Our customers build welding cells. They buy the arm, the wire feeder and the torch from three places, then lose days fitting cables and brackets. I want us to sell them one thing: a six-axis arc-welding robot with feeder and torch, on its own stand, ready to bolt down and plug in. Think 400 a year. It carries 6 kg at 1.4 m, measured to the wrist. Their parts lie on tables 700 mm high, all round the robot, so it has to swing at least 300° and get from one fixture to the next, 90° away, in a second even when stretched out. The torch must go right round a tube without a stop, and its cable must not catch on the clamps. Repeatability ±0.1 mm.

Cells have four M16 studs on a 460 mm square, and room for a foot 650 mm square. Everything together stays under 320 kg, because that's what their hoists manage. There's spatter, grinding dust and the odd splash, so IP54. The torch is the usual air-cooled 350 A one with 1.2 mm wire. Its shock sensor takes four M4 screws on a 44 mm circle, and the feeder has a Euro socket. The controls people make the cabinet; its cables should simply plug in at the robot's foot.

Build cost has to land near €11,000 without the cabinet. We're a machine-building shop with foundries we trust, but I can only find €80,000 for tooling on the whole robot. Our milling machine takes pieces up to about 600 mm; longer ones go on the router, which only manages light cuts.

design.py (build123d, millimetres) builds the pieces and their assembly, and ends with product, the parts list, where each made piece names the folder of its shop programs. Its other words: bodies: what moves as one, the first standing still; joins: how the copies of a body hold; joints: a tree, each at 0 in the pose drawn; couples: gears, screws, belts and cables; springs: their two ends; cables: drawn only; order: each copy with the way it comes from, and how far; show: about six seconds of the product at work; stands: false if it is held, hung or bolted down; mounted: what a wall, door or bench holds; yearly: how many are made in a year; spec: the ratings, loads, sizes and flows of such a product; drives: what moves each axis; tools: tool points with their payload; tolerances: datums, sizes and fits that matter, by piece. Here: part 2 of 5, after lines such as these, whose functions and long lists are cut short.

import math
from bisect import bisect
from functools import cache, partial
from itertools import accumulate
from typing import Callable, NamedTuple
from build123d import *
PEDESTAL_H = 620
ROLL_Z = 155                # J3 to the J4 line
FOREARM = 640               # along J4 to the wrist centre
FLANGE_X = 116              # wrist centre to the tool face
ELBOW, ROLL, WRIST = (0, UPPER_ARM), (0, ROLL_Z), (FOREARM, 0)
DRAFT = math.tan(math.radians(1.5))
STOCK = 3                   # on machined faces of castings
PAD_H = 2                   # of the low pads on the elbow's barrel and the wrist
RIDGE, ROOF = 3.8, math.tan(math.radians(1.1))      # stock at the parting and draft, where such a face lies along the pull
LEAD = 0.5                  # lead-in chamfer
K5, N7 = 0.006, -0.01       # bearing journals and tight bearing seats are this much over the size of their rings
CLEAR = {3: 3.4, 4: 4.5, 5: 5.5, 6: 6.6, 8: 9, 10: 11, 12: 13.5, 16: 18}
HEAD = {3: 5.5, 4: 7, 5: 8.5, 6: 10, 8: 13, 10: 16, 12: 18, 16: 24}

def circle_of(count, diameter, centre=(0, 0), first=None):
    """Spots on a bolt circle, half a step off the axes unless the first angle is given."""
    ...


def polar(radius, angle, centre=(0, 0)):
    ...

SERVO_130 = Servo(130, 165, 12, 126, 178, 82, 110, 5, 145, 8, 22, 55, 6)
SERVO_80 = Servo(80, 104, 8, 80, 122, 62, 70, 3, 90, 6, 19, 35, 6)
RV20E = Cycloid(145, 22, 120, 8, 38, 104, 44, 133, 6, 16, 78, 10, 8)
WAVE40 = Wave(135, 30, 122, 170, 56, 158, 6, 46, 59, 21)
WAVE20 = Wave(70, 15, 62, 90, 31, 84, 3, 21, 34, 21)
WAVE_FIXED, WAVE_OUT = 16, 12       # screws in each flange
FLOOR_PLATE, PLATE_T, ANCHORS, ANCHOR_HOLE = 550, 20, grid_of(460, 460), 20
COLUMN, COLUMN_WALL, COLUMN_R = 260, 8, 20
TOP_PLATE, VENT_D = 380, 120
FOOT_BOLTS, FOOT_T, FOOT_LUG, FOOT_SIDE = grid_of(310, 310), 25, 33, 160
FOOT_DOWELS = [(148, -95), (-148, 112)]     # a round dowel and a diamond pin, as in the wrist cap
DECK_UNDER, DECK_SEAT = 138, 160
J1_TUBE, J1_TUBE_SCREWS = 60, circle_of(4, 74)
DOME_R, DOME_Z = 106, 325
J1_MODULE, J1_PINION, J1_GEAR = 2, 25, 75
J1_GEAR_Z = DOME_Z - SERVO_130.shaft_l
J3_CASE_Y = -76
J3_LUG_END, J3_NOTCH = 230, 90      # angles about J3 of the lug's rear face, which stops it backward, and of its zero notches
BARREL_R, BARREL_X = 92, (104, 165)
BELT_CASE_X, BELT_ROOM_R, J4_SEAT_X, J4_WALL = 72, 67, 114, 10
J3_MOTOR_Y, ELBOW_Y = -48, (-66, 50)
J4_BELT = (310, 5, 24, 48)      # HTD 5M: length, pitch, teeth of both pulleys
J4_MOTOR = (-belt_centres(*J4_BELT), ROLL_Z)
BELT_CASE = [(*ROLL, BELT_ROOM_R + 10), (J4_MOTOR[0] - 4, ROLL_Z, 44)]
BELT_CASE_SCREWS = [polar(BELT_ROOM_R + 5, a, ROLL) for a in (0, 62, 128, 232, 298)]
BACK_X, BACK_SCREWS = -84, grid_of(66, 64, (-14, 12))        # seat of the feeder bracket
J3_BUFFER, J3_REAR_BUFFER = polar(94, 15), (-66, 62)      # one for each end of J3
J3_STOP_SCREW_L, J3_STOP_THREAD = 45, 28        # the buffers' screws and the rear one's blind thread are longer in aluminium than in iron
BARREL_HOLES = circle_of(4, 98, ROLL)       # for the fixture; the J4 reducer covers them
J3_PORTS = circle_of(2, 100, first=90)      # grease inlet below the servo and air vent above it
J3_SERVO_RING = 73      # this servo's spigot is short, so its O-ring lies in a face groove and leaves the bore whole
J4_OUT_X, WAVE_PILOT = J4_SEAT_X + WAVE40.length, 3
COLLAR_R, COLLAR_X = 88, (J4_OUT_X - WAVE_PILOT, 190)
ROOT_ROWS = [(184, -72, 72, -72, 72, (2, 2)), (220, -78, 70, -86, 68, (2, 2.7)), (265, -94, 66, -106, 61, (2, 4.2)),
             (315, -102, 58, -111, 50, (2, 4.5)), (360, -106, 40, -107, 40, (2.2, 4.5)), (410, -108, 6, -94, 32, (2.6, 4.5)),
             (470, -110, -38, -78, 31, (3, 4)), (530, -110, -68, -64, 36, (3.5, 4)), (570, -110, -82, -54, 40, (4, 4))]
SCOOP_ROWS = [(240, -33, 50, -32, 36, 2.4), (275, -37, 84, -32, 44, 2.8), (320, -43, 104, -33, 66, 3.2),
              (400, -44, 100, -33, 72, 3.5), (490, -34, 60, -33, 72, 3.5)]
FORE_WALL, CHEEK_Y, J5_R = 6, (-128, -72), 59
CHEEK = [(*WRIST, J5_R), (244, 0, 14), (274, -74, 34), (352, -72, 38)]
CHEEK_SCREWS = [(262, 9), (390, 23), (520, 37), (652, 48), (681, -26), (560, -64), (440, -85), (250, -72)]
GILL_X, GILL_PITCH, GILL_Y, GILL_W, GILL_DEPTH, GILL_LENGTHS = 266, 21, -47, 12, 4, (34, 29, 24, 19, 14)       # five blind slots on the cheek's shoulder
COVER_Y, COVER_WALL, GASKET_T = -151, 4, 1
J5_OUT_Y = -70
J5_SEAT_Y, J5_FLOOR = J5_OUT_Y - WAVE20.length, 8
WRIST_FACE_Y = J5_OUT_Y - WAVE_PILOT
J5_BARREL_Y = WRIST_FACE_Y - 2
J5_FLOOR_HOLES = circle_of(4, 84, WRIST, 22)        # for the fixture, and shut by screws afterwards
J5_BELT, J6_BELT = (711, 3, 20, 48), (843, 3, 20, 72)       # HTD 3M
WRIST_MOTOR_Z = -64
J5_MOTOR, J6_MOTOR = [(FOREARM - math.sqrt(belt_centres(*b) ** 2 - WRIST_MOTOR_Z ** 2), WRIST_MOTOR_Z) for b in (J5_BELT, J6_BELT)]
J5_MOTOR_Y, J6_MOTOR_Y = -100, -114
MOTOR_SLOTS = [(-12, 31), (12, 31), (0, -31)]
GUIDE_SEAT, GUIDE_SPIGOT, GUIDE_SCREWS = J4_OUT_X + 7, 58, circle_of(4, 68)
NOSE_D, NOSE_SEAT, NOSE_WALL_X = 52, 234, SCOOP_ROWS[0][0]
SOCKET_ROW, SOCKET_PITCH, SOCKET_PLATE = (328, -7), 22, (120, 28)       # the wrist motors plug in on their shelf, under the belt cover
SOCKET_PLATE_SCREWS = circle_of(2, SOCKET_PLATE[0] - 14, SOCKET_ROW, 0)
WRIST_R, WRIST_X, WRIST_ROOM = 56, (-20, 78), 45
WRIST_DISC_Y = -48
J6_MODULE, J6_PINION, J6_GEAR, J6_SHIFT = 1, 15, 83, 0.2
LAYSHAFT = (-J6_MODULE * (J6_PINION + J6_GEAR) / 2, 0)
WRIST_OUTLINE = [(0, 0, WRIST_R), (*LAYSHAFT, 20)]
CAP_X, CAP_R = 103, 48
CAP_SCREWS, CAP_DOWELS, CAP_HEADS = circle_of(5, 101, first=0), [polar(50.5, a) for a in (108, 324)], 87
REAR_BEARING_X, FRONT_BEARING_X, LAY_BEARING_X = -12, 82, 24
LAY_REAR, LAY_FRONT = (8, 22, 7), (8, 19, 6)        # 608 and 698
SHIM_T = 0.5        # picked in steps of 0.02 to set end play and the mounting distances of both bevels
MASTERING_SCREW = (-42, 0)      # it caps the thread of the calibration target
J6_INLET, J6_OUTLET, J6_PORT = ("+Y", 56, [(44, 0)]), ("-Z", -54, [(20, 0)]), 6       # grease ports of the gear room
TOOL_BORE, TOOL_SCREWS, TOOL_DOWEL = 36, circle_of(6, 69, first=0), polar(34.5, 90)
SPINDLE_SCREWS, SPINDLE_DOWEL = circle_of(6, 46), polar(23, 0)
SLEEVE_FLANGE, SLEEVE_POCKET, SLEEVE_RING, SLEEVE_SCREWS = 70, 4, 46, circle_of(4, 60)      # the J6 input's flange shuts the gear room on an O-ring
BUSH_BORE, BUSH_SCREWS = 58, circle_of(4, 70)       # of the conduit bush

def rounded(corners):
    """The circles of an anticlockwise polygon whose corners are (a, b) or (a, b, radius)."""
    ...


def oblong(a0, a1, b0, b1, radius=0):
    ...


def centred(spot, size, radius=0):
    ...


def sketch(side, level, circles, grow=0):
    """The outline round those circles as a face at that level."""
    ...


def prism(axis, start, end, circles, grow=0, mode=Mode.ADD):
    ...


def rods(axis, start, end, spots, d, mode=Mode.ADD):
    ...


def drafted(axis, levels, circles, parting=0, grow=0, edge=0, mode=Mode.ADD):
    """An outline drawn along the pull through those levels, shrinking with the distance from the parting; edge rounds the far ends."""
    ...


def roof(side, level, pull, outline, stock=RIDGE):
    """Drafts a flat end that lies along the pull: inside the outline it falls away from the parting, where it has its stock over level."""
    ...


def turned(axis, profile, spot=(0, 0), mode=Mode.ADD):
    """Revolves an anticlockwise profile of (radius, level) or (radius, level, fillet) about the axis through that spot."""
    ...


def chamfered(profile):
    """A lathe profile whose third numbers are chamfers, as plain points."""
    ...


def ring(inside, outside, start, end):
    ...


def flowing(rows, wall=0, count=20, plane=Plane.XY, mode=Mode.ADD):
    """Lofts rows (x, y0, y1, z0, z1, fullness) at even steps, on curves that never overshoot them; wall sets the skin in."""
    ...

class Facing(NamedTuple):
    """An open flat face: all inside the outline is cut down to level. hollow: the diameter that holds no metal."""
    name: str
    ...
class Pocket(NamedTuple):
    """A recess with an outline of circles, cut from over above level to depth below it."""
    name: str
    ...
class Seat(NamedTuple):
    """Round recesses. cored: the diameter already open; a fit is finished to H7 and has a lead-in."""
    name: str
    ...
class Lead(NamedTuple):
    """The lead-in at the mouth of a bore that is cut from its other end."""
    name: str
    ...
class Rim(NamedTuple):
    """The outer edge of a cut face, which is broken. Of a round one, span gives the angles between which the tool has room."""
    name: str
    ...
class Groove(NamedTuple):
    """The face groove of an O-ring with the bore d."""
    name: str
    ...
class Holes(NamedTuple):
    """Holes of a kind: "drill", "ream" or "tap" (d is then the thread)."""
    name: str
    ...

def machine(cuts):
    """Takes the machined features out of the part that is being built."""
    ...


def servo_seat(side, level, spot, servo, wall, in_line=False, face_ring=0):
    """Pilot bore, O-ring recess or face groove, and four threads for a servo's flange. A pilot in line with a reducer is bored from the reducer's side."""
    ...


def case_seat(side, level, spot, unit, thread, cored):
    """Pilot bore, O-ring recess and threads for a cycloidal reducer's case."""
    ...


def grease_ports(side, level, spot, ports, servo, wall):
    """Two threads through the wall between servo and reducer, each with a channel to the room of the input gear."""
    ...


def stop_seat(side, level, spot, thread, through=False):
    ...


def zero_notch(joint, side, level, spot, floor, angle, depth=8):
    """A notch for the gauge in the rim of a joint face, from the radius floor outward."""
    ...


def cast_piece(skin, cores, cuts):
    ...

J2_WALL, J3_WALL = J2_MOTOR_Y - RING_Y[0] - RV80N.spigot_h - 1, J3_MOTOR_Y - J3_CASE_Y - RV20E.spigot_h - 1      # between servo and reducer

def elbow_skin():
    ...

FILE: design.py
@cache
def elbow_cores():
    front, hole = BARREL_X[1], 42
    with BuildPart() as barrel:
        turned("X", [(0, 100), (hole, 100), (hole, J4_SEAT_X + 2), (WAVE40.fixed / 2 - STOCK, J4_SEAT_X + 2), (WAVE40.fixed / 2 - STOCK, J4_SEAT_X + 6),
                     (BARREL_R - 9, J4_SEAT_X + 6, 4), (BARREL_R - 9, front + 35), (0, front + 37)], ROLL)
        prism("X", BELT_CASE_X - 32, J4_SEAT_X - J4_WALL - 2, [(*ROLL, BELT_ROOM_R), (*J4_MOTOR, 27)])
    with BuildPart() as motor:
        r, m, neck = RV20E.spigot / 2 - STOCK, SERVO_80.pilot / 2 - STOCK, [(112, 52, 12), (98, 71, 8)]
        pocket = [(0, 0, 65), *neck, (62, 85, -23)]
        drafted("Y", (J3_MOTOR_Y + 4, ELBOW_Y[0] + 10), [(106, 54, 13), (96, 68, 9), (68, 49, 10)], J3_MOTOR_Y + 4, edge=3)
        drafted("Y", (J3_MOTOR_Y + 2, ELBOW_Y[1]), pocket, ELBOW_Y[1], edge=3)
        drafted("Y", (ELBOW_Y[1], ELBOW_Y[1] + 30), pocket, ELBOW_Y[1])
        turned("Y", [(0, J3_CASE_Y - 32), (r - 2, J3_CASE_Y - 32), (r, J3_CASE_Y - STOCK), (r, J3_CASE_Y + 7), (m, J3_CASE_Y + 7), (m, 0), (0, 0)])
    return [barrel.part, motor.part]


# The rear buffer's boss is drawn from the parting, and then cut back so that the tools for the belt case pass it
BOSS_RELIEF = Pocket("boss relief", "+Y", 0, centred((J3_REAR_BUFFER[0], 85), (64, 24), 11), 44, 1)
ELBOW_CUTS = [
    Facing("reducer face", "-Y", J3_CASE_Y, [(0, 0, 77)], 114),
    Seat("buffer face", "-Y", J3_CASE_Y, [J3_BUFFER, J3_REAR_BUFFER], 58, 0, over=3),
    *case_seat("-Y", J3_CASE_Y, (0, 0), RV20E, 15, SERVO_80.pilot - 2 * STOCK),
    *stop_seat("-Y", J3_CASE_Y, J3_BUFFER, 25, True),
    *stop_seat("-Y", J3_CASE_Y, J3_REAR_BUFFER, J3_STOP_THREAD),
    BOSS_RELIEF,
    zero_notch("J3", "-Y", J3_CASE_Y, (0, 0), 69, J3_NOTCH),
    Seat("servo face", "+Y", J3_MOTOR_Y, [(0, 0)], SERVO_80.corners + 14, 0, 64, 3),
    *servo_seat("+Y", J3_MOTOR_Y, (0, 0), SERVO_80, J3_WALL, in_line=True, face_ring=J3_SERVO_RING),
    *grease_ports("+Y", J3_MOTOR_Y, (0, 0), J3_PORTS, SERVO_80, J3_WALL),
    Facing("barrel face", "+X", BARREL_X[1], [(*ROLL, BARREL_R + 2)], 160),
    Seat("barrel bore", "+X", BARREL_X[1], [ROLL], WAVE40.output + 3, 29, 2 * BARREL_R - 20),
    Seat("J4 reducer pad", "+X", J4_SEAT_X + 4, [ROLL], WAVE40.fixed + 16, 0, 125, 3),
    Seat("J4 reducer pilot", "+X", J4_SEAT_X + 4, [ROLL], WAVE40.fixed, 4, 84, fit=True),
    Holes("J4 reducer screws", "+X", J4_SEAT_X, circle_of(WAVE_FIXED, WAVE40.fixed_pcd, ROLL), CLEAR[WAVE40.screw], J4_WALL + 3, through=True),
    Holes("fixture holes", "+X", J4_SEAT_X, BARREL_HOLES, CLEAR[6], J4_WALL + 3, through=True),
    zero_notch("J4", "+X", BARREL_X[1], ROLL, BARREL_R - 3, 270),
    Facing("belt case face", "-X", BELT_CASE_X, [(*ROLL, BELT_CASE[0][2] + 0.5)], 2 * BELT_ROOM_R),
    Facing("belt case face at the motor", "-X", BELT_CASE_X, oblong(J4_MOTOR[0] - 49, 0, ROLL_Z - 68, ROLL_Z + 68)),
    Seat("J4 screw faces", "-X", J4_SEAT_X - J4_WALL, circle_of(WAVE_FIXED, WAVE40.fixed_pcd, ROLL), HEAD[WAVE40.screw] + 1, 0, over=3),
    Holes("motor plate screws", "-X", BELT_CASE_X, BELT_CASE_SCREWS, 5, 12, "tap"),
    Facing("bracket seat", "-X", BACK_X, oblong(-80, 54, -44, 76)),
    Holes("bracket screws", "-X", BACK_X, BACK_SCREWS, 8, 16, "tap")]


def make_elbow_housing():
    with BuildPart() as part:
        cast_piece(elbow_skin(), elbow_cores(), ELBOW_CUTS)
    return part.part


@cache
def forearm_skin():
    (rear, front), (outer, inner) = COLLAR_X, CHEEK_Y
    with BuildPart() as gills:
        for k, length in enumerate(GILL_LENGTHS):
            drafted("Z", (20, 64), centred((GILL_X + k * GILL_PITCH, GILL_Y - length / 2), (GILL_W, length), 5), 64)
        flowing(ROOT_ROWS, GILL_DEPTH, mode=Mode.SUBTRACT)
    with BuildPart() as part:
        prism("Y", outer - 5, inner + 1, CHEEK)
        roof("-Y", outer, "Z", oblong(200, 720, -130, 130))
        # draft on the cheek's inner face
        prism("X", 200, 720, rounded([(inner + 1, 0), (inner + 1 - 130 * DRAFT / 1.4, -130), (0, -130), (0, 130), (inner + 1 - 130 * DRAFT / 1.4, 130)]), mode=Mode.SUBTRACT)
        rods("Y", inner - 8, inner + 5, [WRIST], 2 * J5_R - 1)
        roof("+Y", inner, "Z", [(*WRIST, J5_R + 5)])
        flowing(ROOT_ROWS)
        turned("X", [(0, rear - 5), (COLLAR_R, rear - 5), (COLLAR_R, front - 2, 4), (66, front), (0, front)])
        roof("-X", rear, "Z", [(0, 0, COLLAR_R + 5)])
        add(gills.part, mode=Mode.SUBTRACT)
    return part.part


@cache
def forearm_cores():
    outer, inner = CHEEK_Y
    with BuildPart() as scoop:
        flowing(SCOOP_ROWS, count=12)
    with BuildPart() as under_gills:
        prism("Z", 12, 70, oblong(GILL_X - GILL_W, GILL_X + (len(GILL_LENGTHS) - 1) * GILL_PITCH + GILL_W, -100, -40))
        flowing(ROOT_ROWS[:7], FORE_WALL + GILL_DEPTH, 12, mode=Mode.SUBTRACT)
    with BuildPart() as room:
        flowing([(194, -68, 68, -70, 68, (2, 2)), *ROOT_ROWS[1:7], (500, -110, -54, -71, 33, (3.2, 4))], FORE_WALL, 16)
        prism("X", SCOOP_ROWS[0][0] - 8, 520, oblong(-50, 140, -39, 120, 20), mode=Mode.SUBTRACT)
        prism("Y", J5_MOTOR_Y + 16, -150, oblong(236, 385, -130, 60), mode=Mode.SUBTRACT)
        add(under_gills.part, mode=Mode.SUBTRACT)
    with BuildPart() as belts:
        prism("Y", outer - 40, inner - FORE_WALL - 2, CHEEK, -FORE_WALL)
        prism("Y", J5_MOTOR_Y - 2, inner, oblong(220, 385, -130, 60), mode=Mode.SUBTRACT)       # motor shelf
        prism("Y", J6_MOTOR_Y - 2, inner, oblong(J6_MOTOR[0] - 22, J6_MOTOR[0] + 21, -130, WRIST_MOTOR_Z + 39, 4), mode=Mode.SUBTRACT)
        prism("Y", J5_SEAT_Y - J5_FLOOR - 2, inner, [(*WRIST, 54)], mode=Mode.SUBTRACT)      # floor of the J5 barrel
        rods("Y", outer - RIDGE, inner, CHEEK_SCREWS, 14, mode=Mode.SUBTRACT)
        prism("Y", outer, -70, oblong(J6_MOTOR[0] - 35, 395, WRIST_MOTOR_Z - 23, WRIST_MOTOR_Z + 23, 4))       # open to the front, so the motors go in with their leads
        prism("Y", outer, -70, centred(SOCKET_ROW, (4 * SOCKET_PITCH + 2, SOCKET_PITCH + 1), 6))
        turned("Y", [(0, outer), (19.5, outer), (19.5, J5_SEAT_Y + 2), (32, J5_SEAT_Y + 2), (32, J5_SEAT_Y + 6), (50, J5_SEAT_Y + 6), (50, inner + 26), (0, inner + 28)], WRIST)
        add(room.part)
        turned("X", [(0, COLLAR_X[0] - 36), (26, COLLAR_X[0] - 35), (26, 204), (0, 204)])
    return [belts.part, scoop.part]


def motor_screws(motor):
    return [(motor[0] + a, motor[1] + b) for a, b in MOTOR_SLOTS]


def motor_pad(name, level, motor):
    return [Pocket(name + " pad", "-Y", level, oblong(motor[0] - 24, motor[0] + 24, motor[1] - 37, motor[1] + 41, 5.5), 0, 3),
            Holes(name + " plate screws", "-Y", level, motor_screws(motor), 4, 11, "tap")]


FOREARM_CUTS = [
    Facing("cover face", "-Y", CHEEK_Y[0], oblong(224, 704, -116, 64)),
    Holes("cover screws", "-Y", CHEEK_Y[0], CHEEK_SCREWS, 4, 11, "tap"),
    *motor_pad("J5 servo", J5_MOTOR_Y, J5_MOTOR), *motor_pad("J6 servo", J6_MOTOR_Y, J6_MOTOR),
    Pocket("socket plate pad", "-Y", J5_MOTOR_Y, centred(SOCKET_ROW, (SOCKET_PLATE[0] + 2, SOCKET_PLATE[1] + 2), 5.5), 0, 3),
    Holes("socket plate screws", "-Y", J5_MOTOR_Y, SOCKET_PLATE_SCREWS, 4, 9, "tap"),
    Seat("J5 screw face", "-Y", J5_SEAT_Y - J5_FLOOR, [WRIST], 74, 0, 39, 3),
    Seat("fixture hole faces", "-Y", J5_SEAT_Y - J5_FLOOR, J5_FLOOR_HOLES, 11, 0, over=3),
    Holes("fixture holes", "-Y", J5_SEAT_Y - J5_FLOOR, J5_FLOOR_HOLES, 5, J5_FLOOR + 6, "tap", True),
    Seat("barrel face", "+Y", J5_BARREL_Y, [WRIST], 2 * J5_R + 4, 0, 98, 7),
    zero_notch("J5", "+Y", J5_BARREL_Y, WRIST, J5_R - 5, 270, 5),
    Seat("J5 reducer pad", "+Y", J5_SEAT_Y + 4, [WRIST], WAVE20.fixed + 2, 0, 62, 3),
    Seat("J5 reducer pilot", "+Y", J5_SEAT_Y + 4, [WRIST], WAVE20.fixed, 4, 39, fit=True, lead=False),
    Holes("J5 reducer screws", "+Y", J5_SEAT_Y, circle_of(WAVE_FIXED, WAVE20.fixed_pcd, WRIST), CLEAR[WAVE20.screw], J5_FLOOR + 1, through=True),
    Facing("collar face", "-X", COLLAR_X[0], [(0, 0, COLLAR_R + 2)], 52),
    Seat("J4 output pilot", "-X", COLLAR_X[0], [(0, 0)], WAVE40.output, WAVE_PILOT, 52, fit=True),
    Seat("guide tube recess", "-X", J4_OUT_X, [(0, 0)], 80, GUIDE_SEAT - J4_OUT_X, 52),
    Seat("guide tube bore", "-X", GUIDE_SEAT, [(0, 0)], GUIDE_SPIGOT, NOSE_SEAT - GUIDE_SEAT, fit=True),
    Seat("nose bore", "-X", NOSE_SEAT, [(0, 0)], NOSE_D, 9, fit=True, lead=False),
    zero_notch("J4", "-X", COLLAR_X[0], (0, 0), COLLAR_R - 4, 270),
    Holes("guide tube screws", "-X", GUIDE_SEAT, GUIDE_SCREWS, 3, 7, "tap"),
    Holes("J4 output screws", "-X", J4_OUT_X, circle_of(WAVE_OUT, WAVE40.output_pcd), WAVE40.screw, 12, "tap")]


def make_forearm():
    with BuildPart() as part:
        cast_piece(forearm_skin(), forearm_cores(), FOREARM_CUTS)
    return part.part


COVER_FACE = CHEEK_Y[0] - GASKET_T
COVER_HEADS, COVER_LEAN = COVER_FACE - 13, 8


def along_cover(spot):
    """The cover's origin lies on J5, and its x runs along its length."""
    return (*polar(spot[1], 90 - COVER_LEAN, polar(spot[0] - FOREARM, -COVER_LEAN)), *spot[2:])


COVER, COVER_SCREWS = [along_cover(c) for c in CHEEK], [along_cover(s) for s in CHEEK_SCREWS]


@cache
def cover_skin():
    parting = COVER_FACE + STOCK
    with BuildPart() as part:
        drafted("Y", (parting, COVER_Y), COVER, parting, edge=11)
    return part.part


@cache
def cover_cores():
    parting = COVER_FACE + STOCK
    with BuildPart() as part:
        drafted("Y", (parting, COVER_Y + COVER_WALL), COVER, parting, -COVER_WALL - 1, 6)
        rods("Y", parting, COVER_Y, COVER_SCREWS, 14, mode=Mode.SUBTRACT)
        drafted("Y", (parting, parting + 16), [(0, 0, 32), (-350, 9, 26)], parting)
    return [part.part]


COVER_CUTS = [Facing("joint face", "+Y", COVER_FACE, oblong(-412, 64, -74, 74)), Rim("edge of the joint face", "+Y", COVER_FACE, COVER),
              Holes("screw holes", "+Y", COVER_FACE, COVER_SCREWS, CLEAR[4], COVER_FACE - COVER_HEADS + 0.5),
              Seat("counterbores", "-Y", COVER_Y, COVER_SCREWS, 8, COVER_HEADS - COVER_Y)]


def make_belt_cover():
    with BuildPart() as part:
        cast_piece(cover_skin(), cover_cores(), COVER_CUTS)
    return part.part


@cache
def wrist_skin():
    rear, front = WRIST_X
    with BuildPart() as pad:
        drafted("Z", (-29, 0, 29), oblong(20, 68, 40, 70))
        rods("X", rear, front, [(0, 0)], 2 * (WRIST_R - 0.5 + PAD_H), Mode.INTERSECT)
    with BuildPart() as part:
        turned("X", [(0, rear - 5), (WRIST_R - 0.5, rear + 1, 24), (WRIST_R - 0.5, front), (0, front)])
        prism("X", 8, front + 5, WRIST_OUTLINE)
        add(pad.part)
        roof("+X", front, "Z", [(0, 0, 90)])
        turned("Y", [(0, WRIST_DISC_Y - 4), (40, WRIST_DISC_Y - 4), (29, WRIST_DISC_Y + 20), (0, WRIST_DISC_Y + 20)], (8, 0))
        turned("Y", [(0, WRIST_FACE_Y - 5), (J5_R - 1, WRIST_FACE_Y - 5), (J5_R - 1, WRIST_DISC_Y - 1, 5), (0, WRIST_DISC_Y + 2)])
        roof("-Y", WRIST_FACE_Y, "Z", [(0, 0, 90)])
    return part.part


@cache
def wrist_cores():
    rear, front = WRIST_X
    with BuildPart() as part:
        turned("X", [(0, rear - 30), (26, rear - 29), (26, REAR_BEARING_X + 2), (30, REAR_BEARING_X + 2), (30, REAR_BEARING_X + 9), (WRIST_ROOM, REAR_BEARING_X + 9, 6),
                     (WRIST_ROOM, 49), (WRIST_ROOM - 3, 52), (WRIST_ROOM - 3, front + 32), (0, front + 33)])
        prism("X", LAY_BEARING_X - 3, LAY_BEARING_X + 12, [(*LAYSHAFT, 15.5), (-70, 0, 21)], mode=Mode.SUBTRACT)     # boss of the layshaft bearing
        prism("X", LAY_BEARING_X + 12, front + 20, [(0, 0, 24), (*LAYSHAFT, 7)])
        turned("Y", [(0, WRIST_FACE_Y - 30), (19, WRIST_FACE_Y - 29), (19, -36, 3), (0, -36)], (2, 0))
    return [part.part]


LAY_SEAT_X, SLEEVE_Z = LAY_BEARING_X + LAY_REAR[2] + 1, -J5_OUT_Y - SLEEVE_POCKET
WRIST_CUTS = [
    Facing("cap face", "+X", WRIST_X[1], [(-6, 0, 68)], 70),
    Seat("gear room", "+X", WRIST_X[1], [(0, 0)], 2 * WRIST_ROOM, 28, 2 * WRIST_ROOM - 6),
    Seat("pinion room", "+X", WRIST_X[1], [LAYSHAFT], LAY_REAR[1] + 2, WRIST_X[1] - LAY_SEAT_X),
    Seat("layshaft bearing", "+X", LAY_SEAT_X, [LAYSHAFT], LAY_REAR[1] + N7, LAY_SEAT_X - LAY_BEARING_X + SHIM_T, fit=True, lead=False),
    Holes("layshaft hole", "+X", LAY_BEARING_X - SHIM_T, [LAYSHAFT], 17.5, 8, through=True),
    Seat("spindle bearing", "+X", REAR_BEARING_X + 9, [(0, 0)], 65 + N7, 9, 52, fit=True, lead=False),
    Holes("cap screws", "+X", WRIST_X[1], CAP_SCREWS, 4, 11, "tap"),
    Holes("cap dowels", "+X", WRIST_X[1], CAP_DOWELS, 4, 6, "ream"),
    Seat("bush face", "-X", WRIST_X[0], [(0, 0)], 78, 0, 52, 8),
    Seat("bush bore", "-X", WRIST_X[0], [(0, 0)], BUSH_BORE, 9, 52, fit=True),
    Holes("bush screws", "-X", WRIST_X[0], BUSH_SCREWS, 3, 7, "tap"),
    Facing("joint face", "-Y", WRIST_FACE_Y, [(0, 0, J5_R + 2)], 40),
    Seat("J5 output pilot", "-Y", WRIST_FACE_Y, [(0, 0)], WAVE20.output, WAVE_PILOT, 34, fit=True),
    zero_notch("J5", "-Y", WRIST_FACE_Y, (0, 0), J5_R - 5, 270),
    Seat("sleeve pilot", "-Y", J5_OUT_Y, [(0, 0)], SLEEVE_FLANGE, SLEEVE_POCKET, 34, fit=True),
    Groove("O-ring groove", "-Y", -SLEEVE_Z, [(0, 0)], SLEEVE_RING),
    Holes("sleeve screws", "-Y", -SLEEVE_Z, SLEEVE_SCREWS, 3, 7.5, "tap"),
    Holes("J5 output screws", "-Y", J5_OUT_Y, circle_of(WAVE_OUT, WAVE20.output_pcd), WAVE20.screw, 8.5, "tap"),
    Seat("mastering face", "+Y", WRIST_DISC_Y - 2, [MASTERING_SCREW], 18, 0, over=4),
    Holes("mastering screw", "+Y", WRIST_DISC_Y - 2, [MASTERING_SCREW], 8, 11, "tap"),
    *(Seat("grease port face", *port, 14, 0, over=5) for port in (J6_INLET, J6_OUTLET)),
    *(Holes("grease port", *port, J6_PORT, abs(port[1]) - WRIST_ROOM + 1, "tap", True) for port in (J6_INLET, J6_OUTLET))]


def make_wrist_body():
    with BuildPart() as part:
        cast_piece(wrist_skin(), wrist_cores(), WRIST_CUTS)
    return part.part


@cache
def cap_skin():
    parting = WRIST_X[1] - STOCK
    with BuildPart() as part:
        drafted("X", (parting, CAP_HEADS + 5), WRIST_OUTLINE, parting, -0.5, 5)
        turned("X", [(20, parting + 1), (CAP_R + 4, parting + 1), (CAP_R + 3, CAP_HEADS + 5), (CAP_R - 1, CAP_X + STOCK, 4), (20, CAP_X + STOCK)])
        turned("X", [(0, parting), (29, parting), (30, CAP_X + STOCK), (0, CAP_X + STOCK)], mode=Mode.SUBTRACT)
    return part.part


CAP_LAY_X = WRIST_X[1] + 2      # where the layshaft's front bearing begins
FRONT_SHIM_X, LAY_SHIM_X = FRONT_BEARING_X + 9, CAP_LAY_X + LAY_FRONT[2]

CAP_CUTS = [
    Facing("joint face", "-X", WRIST_X[1], [(-6, 0, 68)], 40),
    Seat("spindle bearing", "-X", WRIST_X[1], [(0, 0)], 72 + N7, FRONT_SHIM_X + SHIM_T - WRIST_X[1], 58, fit=True),
    Seat("shoulder", "-X", FRONT_SHIM_X + SHIM_T, [(0, 0)], 66, 6, 58),
    Seat("layshaft bearing", "-X", WRIST_X[1], [LAYSHAFT], LAY_FRONT[1] + N7, LAY_SHIM_X + SHIM_T - WRIST_X[1], fit=True),
    Seat("layshaft relief", "-X", LAY_SHIM_X + SHIM_T, [LAYSHAFT], 15, 1),
    Holes("dowels", "-X", WRIST_X[1], CAP_DOWELS, 4, 6, "ream"),
    Facing("nose", "+X", CAP_X, [(0, 0, CAP_R + 4)], 50),
    Seat("lip seal seat", "+X", CAP_X, [(0, 0)], 70, 8, 58, fit=True),
    zero_notch("J6", "+X", CAP_X, (0, 0), CAP_R - 6, 270, 5),
    Seat("counterbores", "+X", CAP_X, CAP_SCREWS, 7.5, CAP_X - CAP_HEADS),
    Holes("screw holes", "+X", CAP_HEADS, CAP_SCREWS, CLEAR[4], CAP_HEADS - WRIST_X[1], through=True)]


def make_wrist_cap():
    with BuildPart() as part:
        cast_piece(cap_skin(), [], CAP_CUTS)
    return part.part


# ================================================================ turned pieces and gears
class Teeth(NamedTuple):
    module: float
    count: int
    start: float
    end: float
    shift: float = 0
    backlash: float = 0.08
    ahead: float = 0        # how far the teeth are turned on, along the pitch circle

    def half_angle(self, radius):
        """Half the angle that a tooth takes at that radius."""
        pitch, pressure = self.module * self.count / 2, math.radians(20)
        at = math.acos(min(pitch * math.cos(pressure) / radius, 1))
        thick = self.module * (math.pi / 2 + 2 * self.shift * math.tan(pressure)) - self.backlash
        return thick / 2 / pitch + math.tan(pressure) - pressure - math.tan(at) + at

    def tip(self):
        return self.module * (self.count / 2 + 1 + self.shift)


def cut_teeth(teeth):
    """Takes the gaps of an involute wheel out of the blank; a tooth stands on +x."""
    tip = teeth.tip() + 0.02
    root, base = tip - 0.02 - 2.25 * teeth.module, teeth.module * teeth.count / 2 * math.cos(math.radians(20))
    low, step = max(root, base), math.tau / teeth.count
    spot = lambda r, a: Vector(r * math.cos(a), r * math.sin(a), teeth.start)
    flanks = [[spot(r, step / 2 + way * (step / 2 - teeth.half_angle(r))) for r in (low, 0.6 * low + 0.4 * tip, tip)] for way in (-1, 1)]
    floor = [spot(root, step / 2 + way * (step / 2 - teeth.half_angle(low))) for way in (-1, 1)]
    corners = [flanks[0][0], *floor, flanks[1][0]] if low > root else floor
    over = [flanks[0][2], spot(tip + teeth.module, step / 2), flanks[1][2]]
    gap = Face(Wire([*(Edge.make_three_point_arc(*f) for f in flanks), *(Edge.make_line(a, b) for run in (corners, over) for a, b in zip(run, run[1:]))]))
    extrude([gap.rotate(Axis.Z, 360 * (k + teeth.ahead / (math.pi * teeth.module)) / teeth.count) for k in range(teeth.count)], teeth.end - teeth.start, dir=(0, 0, 1), mode=Mode.SUBTRACT)


def pulley_radius(pitch, count):
    """Over the tips of an HTD pulley."""
    return round(count * pitch / math.tau - {3: 0.38, 5: 0.57}[pitch], 2)


def htd_outline(pitch, count):
    """The teeth of an HTD pulley: each groove has a round root, flanks that flare and rounded tips."""
    root, deep, tip = {3: (0.95, 1.28, 0.3), 5: (1.6, 2.16, 0.48)}[pitch]
    r = pulley_radius(pitch, count)
    aside = math.degrees(math.asin((root + tip) / math.cos(math.radians(10)) / (r - tip)))
    return [circle for a in (360 * (k + 0.5) / count for k in range(count))
            for circle in ((*polar(r - tip, a - aside), tip), (*polar(r - deep + root, a), -root), (*polar(r - tip, a + aside), tip))]


def blank_radius(pitch, count):
    """Clear of the teeth."""
    return pulley_radius(pitch, count) + 0.1


def cut_grooves(pitch, count, start, end):
    """Leaves the teeth of an HTD pulley between those levels."""
    around = Face(Wire.make_circle(pulley_radius(pitch, count) + 1, Plane.XY.offset(start)), [sketch("Z", start, htd_outline(pitch, count)).outer_wire()])
    extrude(around, end - start, dir=(0, 0, 1), mode=Mode.SUBTRACT)


class RingGroove(NamedTuple):
    """A groove that is turned into a shaft or bore of the diameter seat."""
    seat: float
    floor: float
    start: float
    end: float


def lathe_piece(profile, cuts=(), teeth=None, groove=None):
    turned("Z", chamfered(profile))
    if groove:
        turned("Z", ring(*sorted((groove.floor, 2 * groove.seat - groove.floor)), groove.start, groove.end), mode=Mode.SUBTRACT)
    machine(cuts)
    if teeth:
        cut_teeth(teeth)


def keyway(servo, start, end, play=0.0):
    """The key of a servo's shaft, on +x; with play, its groove."""
    return dict(axis="Z", start=start, end=end, circles=oblong(servo.shaft / 4, servo.shaft / 2 + 0.4 * servo.key + 10 * play, -servo.key / 2 + 0.02 - play, servo.key / 2 - 0.02 + play))


KEY_PLAY = 0.02     # DIN 6885: an h9 key in a JS9 keyway, whose flanks are meant to bear
J1_TUBE_L, J1_TUBE_FLANGE = DOME_Z + 10 - DECK_UNDER, 6
CABLE_TUBE = [(27, -J1_TUBE_FLANGE, 1.5), (41, -J1_TUBE_FLANGE, 0.5), (41, 0, 0.5), (J1_TUBE / 2 - 0.02, 0), (J1_TUBE / 2 - 0.02, J1_TUBE_L, 1), (27, J1_TUBE_L, 1)]
CABLE_TUBE_CUTS = [Holes("flange holes", "-Z", -J1_TUBE_FLANGE, J1_TUBE_SCREWS, CLEAR[4], J1_TUBE_FLANGE, through=True)]


def make_cable_tube():
    with BuildPart() as part:
        lathe_piece(CABLE_TUBE, CABLE_TUBE_CUTS)
    return part.part


CENTRE_GEAR_Z, CENTRE_GEAR_BORE, CENTRE_GEAR_SCREWS = J1_GEAR_Z + 2, 74, circle_of(6, 88)
CENTRE_TEETH = Teeth(J1_MODULE, J1_GEAR, 0, 20, backlash=0.1)
CENTRE_GEAR = [(CENTRE_GEAR_BORE / 2, 0, LEAD), (CENTRE_TEETH.tip(), 0, LEAD), (CENTRE_TEETH.tip(), CENTRE_TEETH.end, LEAD), (CENTRE_GEAR_BORE / 2, CENTRE_TEETH.end, LEAD)]
CENTRE_GEAR_CUTS = [Holes("screw holes", "+Z", CENTRE_TEETH.end, CENTRE_GEAR_SCREWS, CLEAR[5], CENTRE_TEETH.end, through=True)]


def make_centre_gear():
    with BuildPart() as part:
        lathe_piece(CENTRE_GEAR, CENTRE_GEAR_CUTS, CENTRE_TEETH)
    return part.part


SHOULDER_H = {130: 10, 80: 4, 60: 6, 40: 5}     # of each servo's shaft, above its flange
PINION_TEETH = Teeth(J1_MODULE, J1_PINION, 21, SERVO_130.shaft_l - SHOULDER_H[130] + 0.5, backlash=0.1)
PINION = [(SERVO_130.shaft / 2, 0, LEAD), (19, 0, 1), (19, PINION_TEETH.start), (PINION_TEETH.tip(), PINION_TEETH.start, LEAD),
          (PINION_TEETH.tip(), PINION_TEETH.end, LEAD), (SERVO_130.shaft / 2, PINION_TEETH.end, LEAD)]


def make_j1_pinion():
    with BuildPart() as part:
        lathe_piece(PINION, teeth=PINION_TEETH)
        prism(**keyway(SERVO_130, 0, PINION_TEETH.end, KEY_PLAY), mode=Mode.SUBTRACT)
    return part.part


def end_screws(unit):
    """Threads in the end of a strain-wave unit's hollow input."""
    return circle_of(6 if unit.bore > 30 else 4, (unit.bore + unit.shaft) / 2)


def hollow_pulley(belt, unit, recess, web):
    """A pulley that is centred on a hollow input and screwed to its end; z = 0 is that end."""
    r, bore = blank_radius(belt[1], belt[3]), unit.bore / 2 + 0.25
    profile = [(unit.shaft / 2, -recess, LEAD), (r, -recess, LEAD), (r, web, LEAD), (bore, web, 0.3), (bore, 0), (unit.shaft / 2, 0)]
    return profile, [Holes("screw holes", "+Z", web, end_screws(unit), CLEAR[3], web, through=True)]


J4_PULLEY_WEB, J5_PULLEY_WEB, J4_PULLEY_RECESS, J5_PULLEY_RECESS = 15, 4, 4, 9
J4_PULLEY, J5_PULLEY = hollow_pulley(J4_BELT, WAVE40, J4_PULLEY_RECESS, J4_PULLEY_WEB), hollow_pulley(J5_BELT, WAVE20, J5_PULLEY_RECESS, J5_PULLEY_WEB)


def make_j4_pulley():
    with BuildPart() as part:
        lathe_piece(*J4_PULLEY)
        cut_grooves(J4_BELT[1], J4_BELT[3], -J4_PULLEY_RECESS, J4_PULLEY_WEB)
    return part.part


def make_j5_pulley():
    with BuildPart() as part:
        lathe_piece(*J5_PULLEY)
        cut_grooves(J5_BELT[1], J5_BELT[3], -J5_PULLEY_RECESS, J5_PULLEY_WEB)
    return part.part


# The J6 drive shaft, its sleeve and its pulley: z counts from the wrist centre toward the belts.
# At the bevel pinion the hardened shaft runs straight in a needle cup. Behind that a lip seal keeps the grease from the belts, and a sealed 688 takes the thrust.
# Seal and cup are pressed onto their shoulders in the empty sleeve. The 688 stands between two shims and a snap ring; the shims set the pinion and leave no end float.
SMALL_SHAFT, SMALL_BEARING, NEEDLE, DRIVE_SEAL = 8, (8, 16, 5), (12, 16, 10), (10, 14, 3)
NEEDLE_Z, DRIVE_SEAL_Z, DRIVE_BEARING_Z, J6_PULLEY_Z = 76, 88, 120, (128.5, 141)
NEEDLE_END, DRIVE_SEAL_END, DRIVE_BEARING_END = NEEDLE_Z + NEEDLE[2], DRIVE_SEAL_Z + DRIVE_SEAL[2], DRIVE_BEARING_Z + SMALL_BEARING[2]
CUP_SEAT_R = (NEEDLE[1] - 0.03) / 2     # R6, as a drawn cup wants in aluminium
SLEEVE_R, SLEEVE_BORE, SLEEVE_END, SLEEVE_BACK, SLEEVE_HEADS = 10, 12, J6_PULLEY_Z[0] - 0.5, -J5_OUT_Y - 0.2, SLEEVE_Z + 2
SLEEVE = [(CUP_SEAT_R + 0.1, SLEEVE_Z, LEAD), (SLEEVE_FLANGE / 2 - 0.01, SLEEVE_Z, LEAD), (SLEEVE_FLANGE / 2 - 0.01, SLEEVE_BACK, 0.3), (SLEEVE_R, SLEEVE_BACK), (SLEEVE_R, SLEEVE_END, 0.3),
          (SMALL_BEARING[1] / 2, SLEEVE_END, 0.3), (SMALL_BEARING[1] / 2, DRIVE_BEARING_Z - SHIM_T), (SLEEVE_BORE / 2, DRIVE_BEARING_Z - SHIM_T),
          (SLEEVE_BORE / 2, DRIVE_SEAL_END), (DRIVE_SEAL[1] / 2, DRIVE_SEAL_END), (DRIVE_SEAL[1] / 2, NEEDLE_END, 0.3),
          (CUP_SEAT_R, NEEDLE_END), (CUP_SEAT_R, NEEDLE_Z - 1), (CUP_SEAT_R + 0.1, NEEDLE_Z - 2)]
SLEEVE_GROOVE = RingGroove(SMALL_BEARING[1], 16.7, DRIVE_BEARING_END + SHIM_T - 0.1, DRIVE_BEARING_END + SHIM_T + 1.2)       # for a snap ring SB 16
SLEEVE_CUTS = [Seat("counterbores", "+Z", SLEEVE_BACK, SLEEVE_SCREWS, 6.5, SLEEVE_BACK - SLEEVE_HEADS),
               Holes("screw holes", "+Z", SLEEVE_HEADS, SLEEVE_SCREWS, CLEAR[3], SLEEVE_HEADS - SLEEVE_Z, through=True)]


def make_bearing_sleeve():
    with BuildPart() as part:
        lathe_piece(SLEEVE, SLEEVE_CUTS, groove=SLEEVE_GROOVE)
    return part.part


# The pulley's screw clamps the 688's inner ring to the shaft's shoulder; a taper leads the seal's lip onto its track.
BEVEL_HUB_Z, PINION_PIN, PINION_PIN_Z = 74, 2, 69.5     # the back of the bevel pinion, and its cross pin
DRIVE_JOURNAL, NEEDLE_TRACK, SEAL_TRACK, DRIVE_SHANK = SMALL_SHAFT / 2 - 0.005, NEEDLE[0] / 2 - 0.005, DRIVE_SEAL[0] / 2, 4.75
DRIVE_SHAFT = [(0, 61), (3, 61, 0.3), (3, BEVEL_HUB_Z), (NEEDLE_TRACK, BEVEL_HUB_Z, 0.3), (NEEDLE_TRACK, NEEDLE_END + 1, 0.3), (SEAL_TRACK, NEEDLE_END + 1),
               (SEAL_TRACK, DRIVE_SEAL_END + 3), (DRIVE_SHANK, DRIVE_SEAL_END + 4), (DRIVE_SHANK, DRIVE_BEARING_Z), (DRIVE_JOURNAL, DRIVE_BEARING_Z),
               (DRIVE_JOURNAL, J6_PULLEY_Z[1] - 0.5, 0.3), (0, J6_PULLEY_Z[1] - 0.5)]
KEY_L, KEY_Z = 10, J6_PULLEY_Z[0] + 5.5
DRIVE_SHAFT_CUTS = [Holes("end thread", "+Z", J6_PULLEY_Z[1] - 0.5, [(0, 0)], 3, 9, "tap"),
                    Holes("pin hole", "+X", 3.2, [(0, PINION_PIN_Z)], PINION_PIN, 6.4, through=True),
                    Pocket("keyway", "+X", 4, [(0, KEY_Z + way * (KEY_L / 2 - 0.9), 1) for way in (1, -1)], 1.2)]


def make_drive_shaft():
    with BuildPart() as part:
        lathe_piece(DRIVE_SHAFT, DRIVE_SHAFT_CUTS)
    return part.part


J6_PULLEY_R, J6_KEYWAY = blank_radius(J6_BELT[1], J6_BELT[3]), (2, 5)
J6_PULLEY = [(4, DRIVE_BEARING_END, 0.2), (5.6, DRIVE_BEARING_END), (5.6, J6_PULLEY_Z[0]), (J6_PULLEY_R, J6_PULLEY_Z[0], LEAD), (J6_PULLEY_R, J6_PULLEY_Z[1], LEAD), (4, J6_PULLEY_Z[1], 0.2)]
J6_PULLEY_CUTS = [Holes("lightening holes", "+Z", J6_PULLEY_Z[1], circle_of(6, 39), 14, J6_PULLEY_Z[1] - J6_PULLEY_Z[0], through=True)]


def make_j6_pulley():
    with BuildPart() as part:
        lathe_piece(J6_PULLEY, J6_PULLEY_CUTS)
        cut_grooves(J6_BELT[1], J6_BELT[3], *J6_PULLEY_Z)
        prism("Z", J6_PULLEY[0][1], J6_PULLEY_Z[1], oblong(0, J6_KEYWAY[1], -J6_KEYWAY[0] / 2, J6_KEYWAY[0] / 2), mode=Mode.SUBTRACT)
    return part.part


# Layshaft, spindle, flange and torch mount: z counts from the wrist centre toward the torch.
# The spindle's wheel is a scissors gear: three springs turn its loose half against the pinion with 5.6 N m, so it sets itself and takes up wear.
# On the bench the loose half is wound on by one tooth and pinned through the lock holes; the pin is drawn once the wheel is in mesh.
# The shimmed bevels leave J6 1.2 arc minutes of play, or 0.03 at the nozzle.
SPUR_THINNING, BEVEL_PLAY, SPLIT_X, HALF_WHEEL = 0.06, 0.03, 64, 10
LAY_TEETH = Teeth(J6_MODULE, J6_PINION, SPLIT_X - HALF_WHEEL - 1, SPLIT_X + HALF_WHEEL + 1, J6_SHIFT, SPUR_THINNING)
SPINDLE_TEETH = Teeth(J6_MODULE, J6_GEAR, SPLIT_X, SPLIT_X + HALF_WHEEL, -J6_SHIFT, SPUR_THINNING, SPUR_THINNING)
LOOSE_TEETH = SPINDLE_TEETH._replace(start=SPLIT_X - HALF_WHEEL, end=SPLIT_X, ahead=-SPINDLE_TEETH.ahead)
GEAR_PIN, GEAR_PIN_X = 3, 14.5
LAY_JOURNAL, LAY_SHOULDER_X = (SMALL_SHAFT + K5) / 2, LAY_BEARING_X + LAY_REAR[2]
LAYSHAFT_PROFILE = [(0, 7), (LAY_JOURNAL, 7, 0.3), (LAY_JOURNAL, LAY_SHOULDER_X), (5.5, LAY_SHOULDER_X), (5.5, LAY_TEETH.start), (LAY_TEETH.tip(), LAY_TEETH.start, 0.3), (LAY_TEETH.tip(), LAY_TEETH.end, 0.3),
                    (5.5, LAY_TEETH.end), (5.5, CAP_LAY_X), (LAY_JOURNAL, CAP_LAY_X), (LAY_JOURNAL, LAY_SHIM_X, 0.3), (0, LAY_SHIM_X)]
LAYSHAFT_CUTS = [Holes("pin hole", "-X", -4.2, [(0, GEAR_PIN_X)], GEAR_PIN, 8.4, through=True)]


def make_layshaft():
    with BuildPart() as part:
        lathe_piece(LAYSHAFT_PROFILE, LAYSHAFT_CUTS, LAY_TEETH)
    return part.part


# Each spring lies in a slot of the loose half, between a dowel of that half and one of the fixed wheel.
SPRING_WIRE, SPRING_D, SPRING_COILS, SPRING_FREE, SPRING_FITTED = 1, 5, 7, 15.5, 13
SPRING_R, SPRING_ANGLES, SPRING_DOWEL, SPRING_START = 33, (0, 120, 240), 4, -8
SPRING_SLOT_W, SPRING_SLOT_DEPTH, LOCK_HOLE, LOCK_D = 5.6, 5.4, polar(SPRING_R, 60), 3


def along_springs(distance):
    """One spot on the line of each spring."""
    return [polar(distance, a + 90, polar(SPRING_R, a)) for a in SPRING_ANGLES]


LOOSE_DOWELS, FIXED_DOWELS = along_springs(SPRING_START - SPRING_DOWEL / 2), along_springs(SPRING_START + SPRING_FITTED + SPRING_DOWEL / 2)


def make_wheel_spring():
    with BuildPart() as part:
        turned("Z", ring(SPRING_D - 2 * SPRING_WIRE, SPRING_D, 0, SPRING_FITTED))
    return part.part


SPINDLE_END, SPINDLE_D, CIRCLIP_T, CIRCLIP_GROOVE = 106, 55, 2, 2.15
REAR_JOURNAL, FRONT_JOURNAL, WHEEL_SEAT = (50 + K5) / 2, (SPINDLE_D + K5) / 2, (SPINDLE_D - 0.03) / 2
SPINDLE = [(TOOL_BORE / 2, REAR_BEARING_X, 2), (REAR_JOURNAL, REAR_BEARING_X, LEAD), (REAR_JOURNAL, REAR_BEARING_X + 7), (27, REAR_BEARING_X + 7), (27, LOOSE_TEETH.start - 8),
           (WHEEL_SEAT, LOOSE_TEETH.start - 7), (WHEEL_SEAT, SPLIT_X), (SPINDLE_TEETH.tip(), SPLIT_X, 0.3),
           (SPINDLE_TEETH.tip(), SPINDLE_TEETH.end, 0.3), (29.5, SPINDLE_TEETH.end, 0.8), (29.5, FRONT_BEARING_X), (FRONT_JOURNAL, FRONT_BEARING_X), (FRONT_JOURNAL, SPINDLE_END, LEAD), (TOOL_BORE / 2, SPINDLE_END, LEAD)]
SPINDLE_CUTS = [Holes("flange screws", "+Z", SPINDLE_END, SPINDLE_SCREWS, 4, 11, "tap"), Holes("flange dowel", "+Z", SPINDLE_END, [SPINDLE_DOWEL], 4, 6, "ream"),
                Holes("spring dowels", "+Z", SPINDLE_TEETH.end, FIXED_DOWELS, SPRING_DOWEL, HALF_WHEEL, "ream", True),
                Holes("lock hole", "+Z", SPINDLE_TEETH.end, [LOCK_HOLE], LOCK_D, HALF_WHEEL, through=True)]
WHEEL_CLIP_X = LOOSE_TEETH.start - CIRCLIP_T - 0.05
SPINDLE_GROOVE = RingGroove(2 * WHEEL_SEAT, 52, WHEEL_CLIP_X, WHEEL_CLIP_X + CIRCLIP_GROOVE)        # DIN 471 55


def make_spindle():
    with BuildPart() as part:
        lathe_piece(SPINDLE, SPINDLE_CUTS, SPINDLE_TEETH, SPINDLE_GROOVE)
    return part.part


SPLIT_WHEEL = [(*corner, 0.3) for corner in ring(SPINDLE_D, 2 * LOOSE_TEETH.tip(), LOOSE_TEETH.start, LOOSE_TEETH.end)]
SPLIT_WHEEL_CUTS = [*(Pocket("spring slot", "+Z", SPLIT_X, [(*end, SPRING_SLOT_W / 2) for end in ends], SPRING_SLOT_DEPTH) for ends in zip(LOOSE_DOWELS, along_springs(SPRING_DOWEL / 2 - SPRING_START))),
                    Holes("spring dowels", "+Z", SPLIT_X - SPRING_SLOT_DEPTH, LOOSE_DOWELS, SPRING_DOWEL, HALF_WHEEL - SPRING_SLOT_DEPTH, "ream", True),
                    Holes("lock hole", "+Z", SPLIT_X, [LOCK_HOLE], LOCK_D, HALF_WHEEL, through=True)]


def make_split_wheel():
    with BuildPart() as part:
        lathe_piece(SPLIT_WHEEL, SPLIT_WHEEL_CUTS, LOOSE_TEETH)
    return part.part


# Hollow tool face: 56 H7 pilot, six M4 and a 4 H7 dowel on a 69 circle
TOOL_PILOT, FLANGE_HEADS = 56, SPINDLE_END + 3
TOOL_FLANGE = [(FRONT_JOURNAL + 0.025, SPINDLE_END - 2, LEAD), (44, SPINDLE_END - 2, LEAD), (44, FLANGE_X, 1), (TOOL_PILOT / 2, FLANGE_X, LEAD), (TOOL_PILOT / 2, FLANGE_X - 3),
               (TOOL_BORE / 2, FLANGE_X - 3, 0.3), (TOOL_BORE / 2, SPINDLE_END), (FRONT_JOURNAL + 0.025, SPINDLE_END)]
TOOL_FLANGE_CUTS = [Seat("counterbores", "+Z", FLANGE_X - 3, SPINDLE_SCREWS, 7.5, FLANGE_X - 3 - FLANGE_HEADS),
                    Holes("screw holes", "+Z", FLANGE_HEADS, SPINDLE_SCREWS, CLEAR[4], 3, through=True),
                    Holes("tool screws", "+Z", FLANGE_X, TOOL_SCREWS, 4, 12, "tap", True), Holes("tool dowel", "+Z", FLANGE_X, [TOOL_DOWEL], 4, 6, "ream"),
                    Holes("spindle dowel", "+Z", FLANGE_X - 3, [SPINDLE_DOWEL], 4, FLANGE_X - 3 - SPINDLE_END, "ream", True),
                    zero_notch("J6", "+Z", FLANGE_X, (0, 0), 40, 270, 5)]


def make_tool_flange():
    with BuildPart() as part:
        lathe_piece(TOOL_FLANGE, TOOL_FLANGE_CUTS)
    return part.part


# The torch mount insulates the torch from the robot: no screw reaches from one side of it to the other.
MOUNT_END, MOUNT_BORE, MOUNT_WEB, SENSOR_SCREWS = 164, 32, 18, circle_of(4, 44)
TORCH_MOUNT = [(MOUNT_BORE / 2, FLANGE_X - 2.5, 1), (TOOL_PILOT / 2 - 0.02, FLANGE_X - 2.5, LEAD), (TOOL_PILOT / 2 - 0.02, FLANGE_X), (40, FLANGE_X, LEAD), (40, MOUNT_END, 1), (MOUNT_BORE / 2, MOUNT_END, LEAD)]
TORCH_MOUNT_CUTS = [Seat("flange counterbores", "+Z", MOUNT_END, TOOL_SCREWS, 8, MOUNT_END - FLANGE_X - MOUNT_WEB),
                    Holes("flange screws", "+Z", FLANGE_X + MOUNT_WEB, TOOL_SCREWS, CLEAR[4], MOUNT_WEB, through=True),
                    Seat("sensor counterbores", "-Z", FLANGE_X - 2.5, SENSOR_SCREWS, 8, MOUNT_END - FLANGE_X + 2.5 - MOUNT_WEB),
                    Holes("sensor screws", "-Z", MOUNT_END - MOUNT_WEB, SENSOR_SCREWS, CLEAR[4], MOUNT_WEB, through=True),
                    Holes("dowel", "-Z", FLANGE_X, [TOOL_DOWEL], 4, 6, "ream")]


def make_torch_mount():
    with BuildPart() as part:
        lathe_piece(TORCH_MOUNT, TORCH_MOUNT_CUTS)
    return part.part


# At each end of the corrugated conduit a rib snaps into a groove of it, and lets it swivel.
CONDUIT_D, CONDUIT_RIB, RIB_W = 42, 39, 2
CONDUIT_R, BUSH_RIB_X, NOSE_RIB_X = CONDUIT_D / 2 + 0.5, WRIST_X[0] + 2, 245


def conduit_rib(start, side):
    """As a bore's profile meets it, toward -z; its lead-in looks to the side from which the conduit comes."""
    ends = [(CONDUIT_RIB / 2, z, *[LEAD] * (side == way)) for way, z in (("+Z", start + RIB_W), ("-Z", start))]
    return [(CONDUIT_R, start + RIB_W), *ends, (CONDUIT_R, start)]


BUSH_FACE_X, BUSH_R = WRIST_X[0] - 4, 38.5
CONDUIT_BUSH = [(CONDUIT_R, BUSH_FACE_X, 2), (BUSH_R, BUSH_FACE_X, LEAD), (BUSH_R, WRIST_X[0]), (BUSH_BORE / 2 - 0.1, WRIST_X[0]), (BUSH_BORE / 2 - 0.1, REAR_BEARING_X - 1, 0.8),
                (CONDUIT_R, REAR_BEARING_X - 1, LEAD), *conduit_rib(BUSH_RIB_X, "-Z")]
CONDUIT_BUSH_CUTS = [Holes("flange holes", "-Z", BUSH_FACE_X, BUSH_SCREWS, CLEAR[3], WRIST_X[0] - BUSH_FACE_X, through=True)]


def make_conduit_bush():
    with BuildPart() as part:
        lathe_piece(CONDUIT_BUSH, CONDUIT_BUSH_CUTS)
    return part.part


# Guide tube, liner and conduit nose: z is the forearm's x. The torch cable runs in the liner; the wrist leads lie round that, and leave by the tube's flared mouth.
GUIDE_Z, GUIDE_D, GUIDE_BORE, GUIDE_FLANGE = (49, 194), 44, 41, 3.5
LINER_Z, LINER_D, LINER_BORE, NOSE_Z = (36, NOSE_SEAT - 1), 27, 24, (222, 256)
GUIDE_TUBE = [(GUIDE_BORE / 2, GUIDE_Z[0], LEAD), (GUIDE_D / 2, GUIDE_Z[0], LEAD), (GUIDE_D / 2, GUIDE_SEAT - GUIDE_FLANGE), (39, GUIDE_SEAT - GUIDE_FLANGE, 0.3), (39, GUIDE_SEAT, 0.3),
              (GUIDE_SPIGOT / 2 - 0.02, GUIDE_SEAT), (GUIDE_SPIGOT / 2 - 0.02, GUIDE_Z[1], LEAD), (27.5, GUIDE_Z[1]), (23.5, GUIDE_Z[1] - 5), (21.5, GUIDE_Z[1] - 11), (GUIDE_BORE / 2, GUIDE_Z[1] - 18)]
GUIDE_TUBE_CUTS = [Holes("flange holes", "-Z", GUIDE_SEAT - GUIDE_FLANGE, GUIDE_SCREWS, CLEAR[3], GUIDE_FLANGE, through=True)]


def make_guide_tube():
    with BuildPart() as part:
        lathe_piece(GUIDE_TUBE, GUIDE_TUBE_CUTS)
    return part.part


# The nose holds the forearm's wall between its collar and a retaining ring, whose shim is picked to suit the cast face.
NOSE_FLOOR, NOSE_TIP_D, NOSE_SHIM_T = NOSE_SEAT + 2, NOSE_D - 0.2, 1
NOSE_GROOVE = RingGroove(NOSE_TIP_D, 49, NOSE_WALL_X + NOSE_SHIM_T + CIRCLIP_T - CIRCLIP_GROOVE, NOSE_WALL_X + NOSE_SHIM_T + CIRCLIP_T)       # DIN 471 52
CONDUIT_NOSE = [(LINER_D / 2 - 0.045, NOSE_Z[0], 0.8), (GUIDE_SPIGOT / 2 - 0.5, NOSE_Z[0], 4), (GUIDE_SPIGOT / 2 - 0.5, NOSE_SEAT, 0.3), (NOSE_D / 2 + 0.045, NOSE_SEAT), (NOSE_D / 2 + 0.045, NOSE_WALL_X),
                (NOSE_TIP_D / 2, NOSE_WALL_X + LEAD), (NOSE_TIP_D / 2, NOSE_Z[1], 1), (CONDUIT_R, NOSE_Z[1], 1.5), *conduit_rib(NOSE_RIB_X, "+Z"), (CONDUIT_R, NOSE_FLOOR),
                (LINER_BORE / 2, NOSE_FLOOR, 1), (LINER_BORE / 2, LINER_Z[1]), (LINER_D / 2 - 0.045, LINER_Z[1])]


def make_conduit_nose():
    with BuildPart() as part:
        lathe_piece(CONDUIT_NOSE, groove=NOSE_GROOVE)
    return part.part


# ================================================================ plates and sheet
def plate(thickness, outline, cutouts=(), holes=()):
    """A cut plate on z = 0: its outline, its cut-outs (each an outline), and the holes that are drilled afterwards."""
    prism("Z", 0, thickness, outline)
    if cutouts:
        extrude([sketch("Z", 0, c) for c in cutouts], thickness, dir=(0, 0, 1), mode=Mode.SUBTRACT)
    machine(holes)


def round_holes(spots, d):
    return [[(*s, d / 2)] for s in spots]


def square(side, radius):
    return oblong(-side / 2, side / 2, -side / 2, side / 2, radius)


def tapped(thickness, spots, size):
    return Holes(f"M{size} threads", "+Z", thickness, spots, size, thickness, "tap", True)


def both_rims(thickness, outline):
    return [Rim("upper edge", "+Z", thickness, outline), Rim("lower edge", "-Z", 0, outline)]


FLOOR = (PLATE_T, square(FLOOR_PLATE, 10), round_holes(ANCHORS, ANCHOR_HOLE))
TOP = (PLATE_T, square(TOP_PLATE, 30), round_holes([(0, 0)], VENT_D), [tapped(PLATE_T, FOOT_BOLTS, 16), Holes("dowels", "+Z", PLATE_T, FOOT_DOWELS, 12, PLATE_T, "ream", True)])
FLOOR_EDGES = both_rims(*FLOOR[:2])
TOP_EDGES = [*both_rims(*TOP[:2]), *(Lead(cut.name, side, level, cut.spots, cut.d) for cut in TOP[3] for side, level in (("+Z", PLATE_T), ("-Z", 0)))]


def make_floor_plate():
    with BuildPart() as part:
        plate(*FLOOR)
        machine(FLOOR_EDGES)
    return part.part


def make_top_plate():
    with BuildPart() as part:
        plate(*TOP)
        machine(TOP_EDGES)
    return part.part


COLUMN_L = PEDESTAL_H - 2 * PLATE_T


def make_column():
    with BuildPart() as part:
        plate(COLUMN_L, square(COLUMN, COLUMN_R), [square(COLUMN - 2 * COLUMN_WALL, COLUMN_R - COLUMN_WALL)])
    return part.part


# The connector plate, seen from behind the robot
PANEL_T, SOCKET_D, SOCKET_SCREWS = 3, 28, 28
POWER, SIGNAL, WELDING, GAS_UNION = (0, 25), (-48, -27), (4, -27), (52, -27)
POWER_CUTOUT, POWER_PITCH = (108, 35), (130, 32)        # of a size 24B bulkhead housing
